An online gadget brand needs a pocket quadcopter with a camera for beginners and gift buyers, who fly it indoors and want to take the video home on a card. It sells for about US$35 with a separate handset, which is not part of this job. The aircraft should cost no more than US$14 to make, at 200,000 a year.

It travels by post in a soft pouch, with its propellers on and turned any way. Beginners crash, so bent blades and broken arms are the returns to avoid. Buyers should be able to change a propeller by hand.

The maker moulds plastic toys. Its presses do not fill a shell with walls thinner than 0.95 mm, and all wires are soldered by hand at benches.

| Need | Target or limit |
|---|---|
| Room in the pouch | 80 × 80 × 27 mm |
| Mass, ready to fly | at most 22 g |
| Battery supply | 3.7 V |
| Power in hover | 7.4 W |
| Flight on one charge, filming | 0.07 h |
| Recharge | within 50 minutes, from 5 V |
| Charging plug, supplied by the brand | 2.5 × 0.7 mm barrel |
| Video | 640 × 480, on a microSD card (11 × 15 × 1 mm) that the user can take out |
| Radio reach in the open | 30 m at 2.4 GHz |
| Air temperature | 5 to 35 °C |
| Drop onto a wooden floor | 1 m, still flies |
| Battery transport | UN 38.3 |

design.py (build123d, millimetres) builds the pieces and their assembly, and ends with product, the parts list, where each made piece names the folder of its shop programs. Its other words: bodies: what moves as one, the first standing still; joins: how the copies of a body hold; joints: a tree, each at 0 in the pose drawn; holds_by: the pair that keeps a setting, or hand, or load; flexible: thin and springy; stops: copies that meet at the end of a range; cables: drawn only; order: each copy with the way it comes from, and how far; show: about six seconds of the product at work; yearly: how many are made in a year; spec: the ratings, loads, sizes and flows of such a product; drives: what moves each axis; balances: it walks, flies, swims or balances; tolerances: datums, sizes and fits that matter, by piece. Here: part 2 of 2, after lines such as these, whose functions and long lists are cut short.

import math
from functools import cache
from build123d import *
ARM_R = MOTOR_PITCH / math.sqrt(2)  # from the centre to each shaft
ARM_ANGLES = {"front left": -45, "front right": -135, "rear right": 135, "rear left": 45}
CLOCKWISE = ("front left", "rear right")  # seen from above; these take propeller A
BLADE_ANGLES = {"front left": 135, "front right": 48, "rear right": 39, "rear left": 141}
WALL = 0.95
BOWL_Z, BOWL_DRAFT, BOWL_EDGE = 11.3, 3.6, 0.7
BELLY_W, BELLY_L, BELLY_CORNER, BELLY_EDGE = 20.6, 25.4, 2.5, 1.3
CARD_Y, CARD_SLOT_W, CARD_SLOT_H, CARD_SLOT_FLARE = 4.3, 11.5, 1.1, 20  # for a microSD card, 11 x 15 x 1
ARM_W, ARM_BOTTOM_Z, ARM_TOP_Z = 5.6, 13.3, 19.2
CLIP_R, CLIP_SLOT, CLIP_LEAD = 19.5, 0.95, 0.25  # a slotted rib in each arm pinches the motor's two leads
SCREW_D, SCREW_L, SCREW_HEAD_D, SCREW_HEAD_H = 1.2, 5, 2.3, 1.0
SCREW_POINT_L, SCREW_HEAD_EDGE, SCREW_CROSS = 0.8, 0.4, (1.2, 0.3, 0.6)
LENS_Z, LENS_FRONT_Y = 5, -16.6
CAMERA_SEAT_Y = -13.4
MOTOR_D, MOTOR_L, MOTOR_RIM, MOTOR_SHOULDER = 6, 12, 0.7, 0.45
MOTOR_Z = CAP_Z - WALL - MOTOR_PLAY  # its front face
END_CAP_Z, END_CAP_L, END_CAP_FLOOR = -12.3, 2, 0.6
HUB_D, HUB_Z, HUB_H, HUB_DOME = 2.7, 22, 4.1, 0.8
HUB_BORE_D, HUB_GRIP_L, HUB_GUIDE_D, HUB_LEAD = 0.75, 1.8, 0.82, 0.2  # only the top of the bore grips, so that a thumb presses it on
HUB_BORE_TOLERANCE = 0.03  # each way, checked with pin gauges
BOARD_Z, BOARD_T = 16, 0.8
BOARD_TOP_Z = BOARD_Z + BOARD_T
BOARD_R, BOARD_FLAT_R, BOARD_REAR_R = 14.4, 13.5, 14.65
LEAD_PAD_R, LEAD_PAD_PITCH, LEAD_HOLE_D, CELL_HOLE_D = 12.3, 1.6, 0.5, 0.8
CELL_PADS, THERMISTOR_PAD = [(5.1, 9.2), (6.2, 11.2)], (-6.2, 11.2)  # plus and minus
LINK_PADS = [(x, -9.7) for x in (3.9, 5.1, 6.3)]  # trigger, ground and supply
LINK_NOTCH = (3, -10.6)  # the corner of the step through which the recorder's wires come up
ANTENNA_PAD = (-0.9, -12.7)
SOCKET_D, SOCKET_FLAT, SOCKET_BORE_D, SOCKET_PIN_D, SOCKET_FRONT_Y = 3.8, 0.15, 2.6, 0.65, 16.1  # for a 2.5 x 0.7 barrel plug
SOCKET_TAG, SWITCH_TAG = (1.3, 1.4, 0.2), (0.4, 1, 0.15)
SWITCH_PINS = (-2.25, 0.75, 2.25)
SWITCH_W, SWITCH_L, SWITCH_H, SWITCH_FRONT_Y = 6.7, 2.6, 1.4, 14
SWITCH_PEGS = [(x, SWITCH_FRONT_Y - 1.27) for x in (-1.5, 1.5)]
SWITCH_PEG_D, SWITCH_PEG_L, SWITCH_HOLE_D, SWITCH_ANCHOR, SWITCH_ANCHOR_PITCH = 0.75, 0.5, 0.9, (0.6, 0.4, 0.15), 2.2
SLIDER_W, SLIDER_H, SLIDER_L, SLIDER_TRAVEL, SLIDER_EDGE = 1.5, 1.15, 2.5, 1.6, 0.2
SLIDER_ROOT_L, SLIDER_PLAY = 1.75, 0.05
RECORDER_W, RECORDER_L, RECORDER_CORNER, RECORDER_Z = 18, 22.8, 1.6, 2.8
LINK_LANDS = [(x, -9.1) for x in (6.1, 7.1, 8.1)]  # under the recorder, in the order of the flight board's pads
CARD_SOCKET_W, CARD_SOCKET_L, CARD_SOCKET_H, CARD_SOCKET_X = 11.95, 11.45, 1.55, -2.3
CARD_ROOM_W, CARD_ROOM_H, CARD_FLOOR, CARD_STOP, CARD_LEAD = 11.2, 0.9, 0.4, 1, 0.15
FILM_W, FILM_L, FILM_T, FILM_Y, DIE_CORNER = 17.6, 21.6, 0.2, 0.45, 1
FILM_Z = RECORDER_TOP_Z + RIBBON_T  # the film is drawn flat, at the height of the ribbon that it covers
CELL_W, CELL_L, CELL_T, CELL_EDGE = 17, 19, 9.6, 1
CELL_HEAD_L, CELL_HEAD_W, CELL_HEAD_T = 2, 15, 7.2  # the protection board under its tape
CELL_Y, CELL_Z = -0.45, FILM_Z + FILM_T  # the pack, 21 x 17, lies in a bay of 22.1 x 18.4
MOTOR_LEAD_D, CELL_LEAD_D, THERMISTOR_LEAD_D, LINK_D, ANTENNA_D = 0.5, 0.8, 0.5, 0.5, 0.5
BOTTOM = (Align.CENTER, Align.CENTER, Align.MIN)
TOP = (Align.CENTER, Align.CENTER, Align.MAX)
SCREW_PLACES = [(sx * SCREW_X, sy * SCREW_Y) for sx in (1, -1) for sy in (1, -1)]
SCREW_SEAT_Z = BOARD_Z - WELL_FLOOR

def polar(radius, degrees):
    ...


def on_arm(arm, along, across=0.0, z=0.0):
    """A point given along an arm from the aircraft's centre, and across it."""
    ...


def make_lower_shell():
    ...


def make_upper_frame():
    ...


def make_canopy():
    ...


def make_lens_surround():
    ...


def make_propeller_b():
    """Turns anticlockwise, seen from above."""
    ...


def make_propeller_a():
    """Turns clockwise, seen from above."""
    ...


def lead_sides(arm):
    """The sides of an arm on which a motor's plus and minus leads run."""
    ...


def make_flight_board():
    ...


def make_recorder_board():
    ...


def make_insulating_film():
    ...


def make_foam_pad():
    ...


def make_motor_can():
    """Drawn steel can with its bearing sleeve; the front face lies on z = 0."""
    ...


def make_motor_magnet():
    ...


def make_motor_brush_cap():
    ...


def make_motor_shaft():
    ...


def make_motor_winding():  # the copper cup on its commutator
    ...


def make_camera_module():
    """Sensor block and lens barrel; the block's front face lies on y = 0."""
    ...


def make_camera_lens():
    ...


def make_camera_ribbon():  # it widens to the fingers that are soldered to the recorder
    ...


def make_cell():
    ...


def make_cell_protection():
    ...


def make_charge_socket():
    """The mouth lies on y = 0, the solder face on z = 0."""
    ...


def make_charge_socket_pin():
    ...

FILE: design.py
def make_power_switch():
    """The front face lies on y = 0, the solder face on z = 0."""
    with BuildPart() as switch:
        Box(SWITCH_W, SWITCH_L, SWITCH_H, align=(Align.CENTER, Align.MAX, Align.MAX))
        with Locations((0, 0, -SWITCH_H / 2)):
            Box(SLIDER_W + SLIDER_TRAVEL, SLIDER_ROOT_L + SLIDER_PLAY, SLIDER_H + 2 * SLIDER_PLAY, align=(Align.CENTER, Align.MAX, Align.CENTER), mode=Mode.SUBTRACT)
        with Locations(*[(x, -SWITCH_L, 0) for x in SWITCH_PINS]):
            Box(*SWITCH_TAG, align=(Align.CENTER, Align.MAX, Align.MAX))
        with Locations((0, -SWITCH_L / 2, 0)), GridLocations(SWITCH_W + SWITCH_ANCHOR[0], SWITCH_ANCHOR_PITCH, 2, 2):
            Box(*SWITCH_ANCHOR, align=TOP)
        with Locations(*[(x, y - SWITCH_FRONT_Y, 0) for x, y in SWITCH_PEGS]):
            Cylinder(SWITCH_PEG_D / 2, SWITCH_PEG_L, align=BOTTOM)
    return switch.part


def make_power_slider():
    with BuildPart() as slider:
        with Locations((0, SLIDER_L, 0)):
            Box(SLIDER_W, SLIDER_L + SLIDER_ROOT_L, SLIDER_H, align=(Align.CENTER, Align.MAX, Align.CENTER))
        fillet(slider.edges().filter_by(Axis.Z).group_by(Axis.Y)[-1], SLIDER_EDGE)
    return slider.part


def make_card_socket():  # for a microSD card, open toward -x
    with BuildPart() as socket:
        Box(CARD_SOCKET_L, CARD_SOCKET_W, CARD_SOCKET_H, align=TOP)
        with Locations((-CARD_STOP, 0, -CARD_FLOOR)):
            Box(CARD_SOCKET_L, CARD_ROOM_W, CARD_ROOM_H, align=TOP, mode=Mode.SUBTRACT)
        chamfer(socket.faces().sort_by(Axis.X)[0].inner_wires()[0].edges(), CARD_LEAD)
    return socket.part


def make_screw():  # thread-forming; the thread is drawn as a plain shank
    r, head_r = SCREW_D / 2, SCREW_HEAD_D / 2
    with BuildPart() as screw:
        with BuildSketch(Plane.XZ):
            Polygon((0, -SCREW_L), (r / 6, -SCREW_L), (r, SCREW_POINT_L - SCREW_L), (r, 0), (head_r, 0), (head_r, SCREW_HEAD_H), (0, SCREW_HEAD_H), align=None)
        revolve(axis=Axis.Z)
        fillet(screw.edges().group_by(Axis.Z)[-1], SCREW_HEAD_EDGE)
        with Locations((0, 0, SCREW_HEAD_H)), PolarLocations(0, 2, angular_range=180):
            Box(*SCREW_CROSS, align=TOP, mode=Mode.SUBTRACT)
    return screw.part


if __name__ == "__main__":
    can, magnet, brush_cap, shaft, winding = make_motor_can(), make_motor_magnet(), make_motor_brush_cap(), make_motor_shaft(), make_motor_winding()
    propeller_a, propeller_b, screw = make_propeller_a(), make_propeller_b(), make_screw()
    motors = [Location(on_arm(arm, ARM_R, z=MOTOR_Z), angle) for arm, angle in ARM_ANGLES.items()]
    hubs = {arm: Location(on_arm(arm, ARM_R, z=HUB_Z), angle) for arm, angle in BLADE_ANGLES.items()}
    camera_place, cell_place = Location((0, CAMERA_SEAT_Y, LENS_Z)), Location((0, CELL_Y, CELL_Z))
    socket_place = Location((0, SOCKET_FRONT_Y, BOARD_TOP_Z))
    assembly = Compound(children=[
        Location((0, 0, 0)) * make_lower_shell(),  # Lower shell-1
        Location((0, 0, 0)) * make_upper_frame(),  # Upper frame-1
        Location((0, 0, 0)) * make_canopy(),  # Canopy-1
        Location((0, 0, 0)) * make_lens_surround(),  # Lens surround-1
        *[hubs[arm] * propeller_a for arm in ARM_ANGLES if arm in CLOCKWISE],  # Propeller A
        *[hubs[arm] * propeller_b for arm in ARM_ANGLES if arm not in CLOCKWISE],  # Propeller B
        *[place * can for place in motors],  # Motor can
        *[place * magnet for place in motors],  # Motor magnet
        *[place * brush_cap for place in motors],  # Motor brush cap
        *[place * shaft for place in motors],  # Motor shaft
        *[place * winding for place in motors],  # Motor winding
        Location((0, 0, BOARD_Z)) * make_flight_board(),  # Flight board-1
        socket_place * make_charge_socket(),  # Charge socket-1
        socket_place * make_charge_socket_pin(),  # Charge socket pin-1
        Location((0, SWITCH_FRONT_Y, BOARD_Z)) * make_power_switch(),  # Power switch-1
        Location((-SLIDER_TRAVEL / 2, SWITCH_FRONT_Y, BOARD_Z - SWITCH_H / 2)) * make_power_slider(),  # Power slider-1
        Location((0, 0, RECORDER_Z)) * make_recorder_board(),  # Recorder board-1
        Location((CARD_SOCKET_X, CARD_Y, RECORDER_Z)) * make_card_socket(),  # Card socket-1
        camera_place * make_camera_module(),  # Camera module-1
        camera_place * make_camera_lens(),  # Camera lens-1
        camera_place * make_camera_ribbon(),  # Camera ribbon-1
        Location((0, FILM_Y, FILM_Z)) * make_insulating_film(),  # Insulating film-1
        cell_place * make_cell(),  # Cell-1
        cell_place * make_cell_protection(),  # Cell protection-1
        Location((0, 0, CELL_Z + CELL_T)) * make_foam_pad(),  # Foam pad-1
        *[Location((x, y, SCREW_SEAT_Z), (180, 0, 0)) * screw for x, y in SCREW_PLACES],  # Screw
    ])


# ---------------------------------------------------------------- Wiring


def motor_lead(arm, side):
    """Out of the brush cap, under the can, up the cage's duct, through the arm's clip and over the board's edge to its pad."""
    bend, duct, v = 1.6, ARM_R - MOTOR_D / 2 - 0.45, side * MOTOR_LEAD_D / 2
    turn_z, run_z, pad_z = MOTOR_Z + END_CAP_Z, ARM_BOTTOM_Z + WALL + MOTOR_LEAD_D, BOARD_TOP_Z + MOTOR_LEAD_D / 2
    up, down, inward, pad = (0, 0, 1), (0, 0, -1), on_arm(arm, -1), side * LEAD_PAD_PITCH / 2
    way = [
        (duct + 2 * bend, v, turn_z, down),
        (duct + bend, v, turn_z - bend, inward),
        (duct, v, turn_z, up),
        (duct, v, run_z - bend, up),
        (duct - bend, v, run_z, inward),
        (CLIP_R - WALL, v, run_z, inward),
        (BOARD_FLAT_R, pad, pad_z, inward),
        (LEAD_PAD_R, pad, pad_z, inward),
    ]
    return [["airframe", on_arm(arm, along, across, z), heading] for along, across, z, heading in way]


def cell_lead(rank):
    """From the protection board, across the cell's end and up into the flight board; the two run side by side."""
    (x, pad_y), bend, head_z = CELL_PADS[rank], 2.4, CELL_Z + CELL_HEAD_T
    start, y = -3, CELL_Y + (CELL_L + CELL_LEAD_D) / 2 + rank * CELL_HEAD_L / 2
    return [
        ["airframe", (start, y, head_z), (0, 0, 1)],
        ["airframe", (start + bend, y, head_z + bend), (1, 0, 0)],
        ["airframe", (x - bend, y, head_z + bend), (1, 0, 0)],
        ["airframe", (x, pad_y, BOARD_Z), (0, 0, 1)],
    ]


def thermistor_lead():
    x, y = THERMISTOR_PAD
    return [["airframe", (x, CELL_Y + (CELL_L + CELL_HEAD_L) / 2, CELL_Z + CELL_HEAD_T), (0, 0, 1)], ["airframe", (x, y, BOARD_Z), (0, 0, 1)]]


def recorder_link(rank):
    """From under the recorder, up the corner beside the stop rib, and over the flight board's step to its pad."""
    (x, land_y), (pad_x, pad_y), bend = LINK_LANDS[rank], LINK_PADS[rank], 1.5
    low, high = RECORDER_Z - LINK_D / 2, BOARD_TOP_Z + LINK_D / 2
    rise_y, turn_y = WALL - BELLY_L / 2 + LINK_D + 0.1, LINK_NOTCH[1] + 0.1
    way = [
        ((x, land_y, low), (0, -1, 0)),
        ((x, rise_y + bend, low), (0, -1, 0)),
        ((x, rise_y, low + bend), (0, 0, 1)),
        ((x, rise_y, BOWL_Z - 0.5), (0, 0, 1)),
        ((pad_x, turn_y - bend, high - bend), (0, 0, 1)),
        ((pad_x, turn_y, high), (0, 1, 0)),
        ((pad_x, pad_y, high), (0, 1, 0)),
    ]
    return [["airframe", at, heading] for at, heading in way]


def antenna():
    """A quarter wave of sleeved wire with a single core of 0.25, which rises between the frame's spokes and curls under the dome."""
    (x, y), bend, r, z = ANTENNA_PAD, 2, 6, ARM_TOP_Z + 0.7
    rise = [["airframe", (x, y, BOARD_TOP_Z), (0, 0, 1)], ["airframe", (x, y + bend, BOARD_TOP_Z + bend), (0, 1, 0.2)]]
    return rise + [["airframe", (*polar(r, a), z), (*polar(1, a + 90), 0)] for a in (-45, 0, 45, 90, 135)]


MOTOR = "coreless motor 6 x 12, shaft 0.8, 3.7 V, 70000 rpm without load, with two sintered bronze bushes"
CELL = "lithium polymer pouch cell 961719, 3.7 V, 0.18 Ah, 25C, charge to 2C, with protection board and 10k thermistor, three leads"
CAMERA = "camera module GC0308, 0.3 MP, 640 x 480 at 30 frames a second, 2.8 V, 8-bit parallel port, with 20-way ribbon"
SOCKET = "DC barrel socket 2.5 x 0.7 for boards, through-hole legs, 12 V 1 A"
SWITCH = "slide switch SPDT MSK-12C02, long lever 2.5, surface mount, 12 V 50 mA"
BLUE, BLACK = "#62c8e2 plastic", "#1e1e20 plastic"
ROTORS = {arm: f"{arm} rotor" for arm in ARM_ANGLES}
NUMBER = {arm: n for n, arm in enumerate(ARM_ANGLES, 1)}
PROPELLER = {"front left": "Propeller A-1", "front right": "Propeller B-1", "rear right": "Propeller A-2", "rear left": "Propeller B-2"}
UP, DOWN = [0, 0, 1], [0, 0, -1]

product = {
    "name": "Nano camera quadcopter (toy drone)",
    "yearly": 200000,
    "balances": True,
    "pieces": {
        "Lower shell": {"folder": "lower_shell", "material": "ABS", "finish": BLUE},
        "Upper frame": {"folder": "upper_frame", "material": "ABS", "finish": BLUE},
        "Canopy": {"folder": "canopy", "material": "ABS", "finish": BLACK},
        "Lens surround": {"folder": "lens_surround", "material": "ABS", "finish": BLACK},
        "Propeller A": {"folder": "propeller_a", "material": "PP", "finish": BLACK},
        "Propeller B": {"folder": "propeller_b", "material": "PP", "finish": BLACK},
        "Flight board": {"folder": "flight_board", "material": "FR4", "finish": "green"},
        "Recorder board": {"folder": "recorder_board", "material": "FR4", "finish": "green"},
        "Insulating film": {"folder": "insulating_film", "material": "PET", "finish": "#d89a20 plastic"},
        "Foam pad": {"folder": "foam_pad", "material": "foam", "finish": "dark grey foam"},
        "Motor can": {"bought": MOTOR, "material": "steel, nickel plated", "finish": "nickel", "grams": 0.5},
        "Motor magnet": {"bought": MOTOR, "material": "neodymium magnet", "finish": "nickel", "grams": 0.6},
        "Motor brush cap": {"bought": MOTOR, "material": "PA6", "finish": "black plastic", "grams": 0.05},
        "Motor shaft": {"bought": MOTOR, "material": "stainless steel", "finish": "steel", "grams": 0.07},
        "Motor winding": {"bought": MOTOR, "material": "copper", "finish": "copper", "grams": 0.18},
        "Charge socket": {"bought": SOCKET, "material": "PA6", "finish": "black plastic", "grams": 0.12},
        "Charge socket pin": {"bought": SOCKET, "material": "brass, nickel plated", "finish": "nickel", "grams": 0.012},
        "Power switch": {"bought": SWITCH, "material": "steel and nylon", "finish": "black plastic", "grams": 0.07},
        "Power slider": {"bought": SWITCH, "material": "PA6", "finish": "#b8b070 plastic", "grams": 0.01},
        "Card socket": {"bought": "microSD card socket Hirose DM3D-SF", "material": "stainless steel", "finish": "steel", "grams": 0.25},
        "Camera module": {"bought": CAMERA, "material": "PC", "finish": "black plastic", "grams": 0.15},
        "Camera lens": {"bought": CAMERA, "material": "glass", "finish": "clear glass", "grams": 0.003},
        "Camera ribbon": {"bought": CAMERA, "material": "polyimide and copper", "finish": "#c07818 plastic", "grams": 0.02, "flexible": True},
        "Cell": {"bought": CELL, "material": "foil pouch, lithium polymer", "finish": "silver foil", "grams": 4.7},
        "Cell protection": {"bought": CELL, "material": "circuit board under polyimide tape", "finish": "#d8a820 plastic", "grams": 0.3},
        "Screw": {"bought": "TAPPING 1.2x5"},
    },
    "bodies": {
        "airframe": ["Lower shell-1"],
        **{ROTORS[arm]: [f"Motor shaft-{n}", f"Motor winding-{n}", PROPELLER[arm]] for arm, n in NUMBER.items()},
        "slider": ["Power slider-1"],
    },
    "joins": [
        ["Upper frame-1", "Lower shell-1", "snap"],
        *[[f"Motor can-{n}", shell, "press"] for n in NUMBER.values() for shell in ("Upper frame-1", "Lower shell-1")],
        *[[PROPELLER[arm], f"Motor shaft-{n}", "press"] for arm, n in NUMBER.items()],
        ["Charge socket-1", "Flight board-1", "solder"],
        ["Power switch-1", "Flight board-1", "solder"],
        ["Card socket-1", "Recorder board-1", "solder"],
        ["Camera ribbon-1", "Recorder board-1", "solder"],
        ["Camera module-1", "Lens surround-1", "glue"],
        # The film and the pad are self-adhesive tapes
        ["Insulating film-1", "Recorder board-1", "glue"],
        ["Foam pad-1", "Flight board-1", "glue"],
        ["Cell-1", "Foam pad-1", "glue"],
    ],
    "tolerances": {f"Propeller {hand}": {"features": [{"at": [HUB_BORE_D / 2, 0, HUB_H - HUB_GRIP_L / 2], "size": [-HUB_BORE_TOLERANCE, HUB_BORE_TOLERANCE]}]} for hand in "AB"},
    "joints": [
        *[{"name": arm, "type": "hinge", "on": "airframe", "moves": ROTORS[arm], "at": on_arm(arm, ARM_R, z=MOTOR_Z), "axis": DOWN if arm in CLOCKWISE else UP} for arm in ARM_ANGLES],
        {"name": "power", "type": "slide", "on": "airframe", "moves": "slider", "at": [0, SWITCH_FRONT_Y, BOARD_Z - SWITCH_H / 2], "axis": [1, 0, 0],
         "range": [0, SLIDER_TRAVEL], "holds_by": ["Power slider-1", "Power switch-1"]},
    ],
    "stops": [{"joint": "power", "at": at, "between": ["Power slider-1", "Power switch-1"]} for at in (0, SLIDER_TRAVEL)],
    # Direct drive: 0.2 mN m at about 33,000 rpm in hover, 0.3 mN m and 8 g of thrust at 42,000 rpm, 0.4 mN m while speeding up.
    # The speed is that with the propeller on, at full throttle on a full cell.
    "drives": [{"joint": arm, "by": [f"Motor can-{n}", f"Motor shaft-{n}"], "rated": 0.00025, "peak": 0.0004, "speed": 48000 * 6} for arm, n in NUMBER.items()],
    # Rails:
    #   cell, 3.7 V, 4.5 A at most: by its two leads to the flight board. Its own protection board cuts off on short circuit, deep discharge and overcharge.
    #   charge, 5 V, 0.31 A: from the socket past a resettable fuse, a suppressor and a diode to the charger. This has a timer, and charges only while
    #     the cell's thermistor, on a third lead, reads 4 to 44 C. The rear right lamp is lit until the cell is full.
    #     The flight controller reads the thermistor too, and at 55 C stops filming and lands.
    #   switched, 3.7 V, 3.5 A: behind the high-side transistor that the slide switch works, so that OFF cuts motors, logic and camera.
    #   logic, 3.0 V, 40 mA: from the flight board's regulator, which the switched rail enables, for controller, inertial sensor and radio.
    #   video, 2.8 V, 150 mA: from the recorder's regulator, for its controller, the card and the camera.
    # Each motor, 0.55 A in hover and 0.85 A while speeding up: a low-side transistor with a diode, and two leads through its arm.
    # Recorder: supply, trigger and ground by three wires. Camera: by its ribbon. Radio: a wire antenna. There are no brakes or encoders.
    "cables": [
        *[{"d": MOTOR_LEAD_D, "finish": f"{colour} plastic", "through": motor_lead(arm, side)}
          for arm in ARM_ANGLES for side, colour in zip(lead_sides(arm), ("red", "blue") if arm in CLOCKWISE else ("white", "black"))],
        *[{"d": CELL_LEAD_D, "finish": f"{colour} plastic", "through": cell_lead(rank)} for rank, colour in enumerate(("red", "black"))],
        {"d": THERMISTOR_LEAD_D, "finish": "white plastic", "through": thermistor_lead()},
        *[{"d": LINK_D, "finish": f"{colour} plastic", "through": recorder_link(rank)} for rank, colour in enumerate(("yellow", "black", "red"))],
        {"d": ANTENNA_D, "finish": "white plastic", "through": antenna()},
    ],
    "order": [
        {"put": ["Lower shell-1"]},
        {"group": "camera", "steps": [{"put": ["Lens surround-1"]}, {"put": ["Camera module-1", "Camera lens-1", "Camera ribbon-1"], "from": [0, 1, 0], "travel": 6}]},
        # On the bench, the ribbon and the three wires are soldered to the recorder, and the film covers the joints.
        {"group": "recorder", "steps": [
            {"put": ["Recorder board-1"]},
            {"put": ["Card socket-1"], "from": DOWN, "travel": 5},
            {"put": ["@camera"], "from": UP, "travel": 15},
            {"put": ["Insulating film-1"], "from": UP, "travel": 15}]},
        {"put": ["@recorder"], "from": UP, "travel": 19},
        # On the bench, the cell is taped under the board in a jig and soldered, with the switch off.
        {"group": "flight controller", "steps": [
            {"put": ["Flight board-1"]},
            {"put": ["Charge socket-1", "Charge socket pin-1"], "from": UP, "travel": 5},
            {"put": ["Power switch-1", "Power slider-1"], "from": DOWN, "travel": 5},
            {"put": ["Foam pad-1"], "from": DOWN, "travel": 12},
            {"put": ["Cell-1", "Cell protection-1"], "from": DOWN, "travel": 15}]},
        {"put": ["@flight controller"], "from": UP, "travel": 16},
        # Each motor is pressed into its cage and its leads into their clip; then motors and recorder are soldered from above, on the open board.
        *[{"put": [f"Motor {part}-{n}" for part in ("can", "magnet", "brush cap", "shaft", "winding")], "from": UP, "travel": 16} for n in NUMBER.values()],
        {"put": ["Upper frame-1"], "from": UP, "travel": 14},
        # The canopy's arches lie over the arms, so its screws keep the frame down as well as the board.
        {"put": ["Canopy-1"], "from": UP, "travel": 12},
        {"put": [f"Screw-{n}" for n in range(1, 5)], "from": DOWN, "travel": 22},
        {"put": list(PROPELLER.values()), "from": UP, "travel": 6},
    ],
    "show": [
        {"move": {"power": SLIDER_TRAVEL}, "seconds": 0.7},
        {"light": True, "seconds": 0.5},
        {"move": {arm: 720 for arm in ARM_ANGLES}, "seconds": 1.5},
        {"move": {arm: 4320 for arm in ARM_ANGLES}, "seconds": 3.3, "steady": True},
    ],
    "spec": {"grams": 19.5, "size": [None, None, 26.1], "volts": 3.7, "watts": 8.8, "run_hours": 0.07},
}
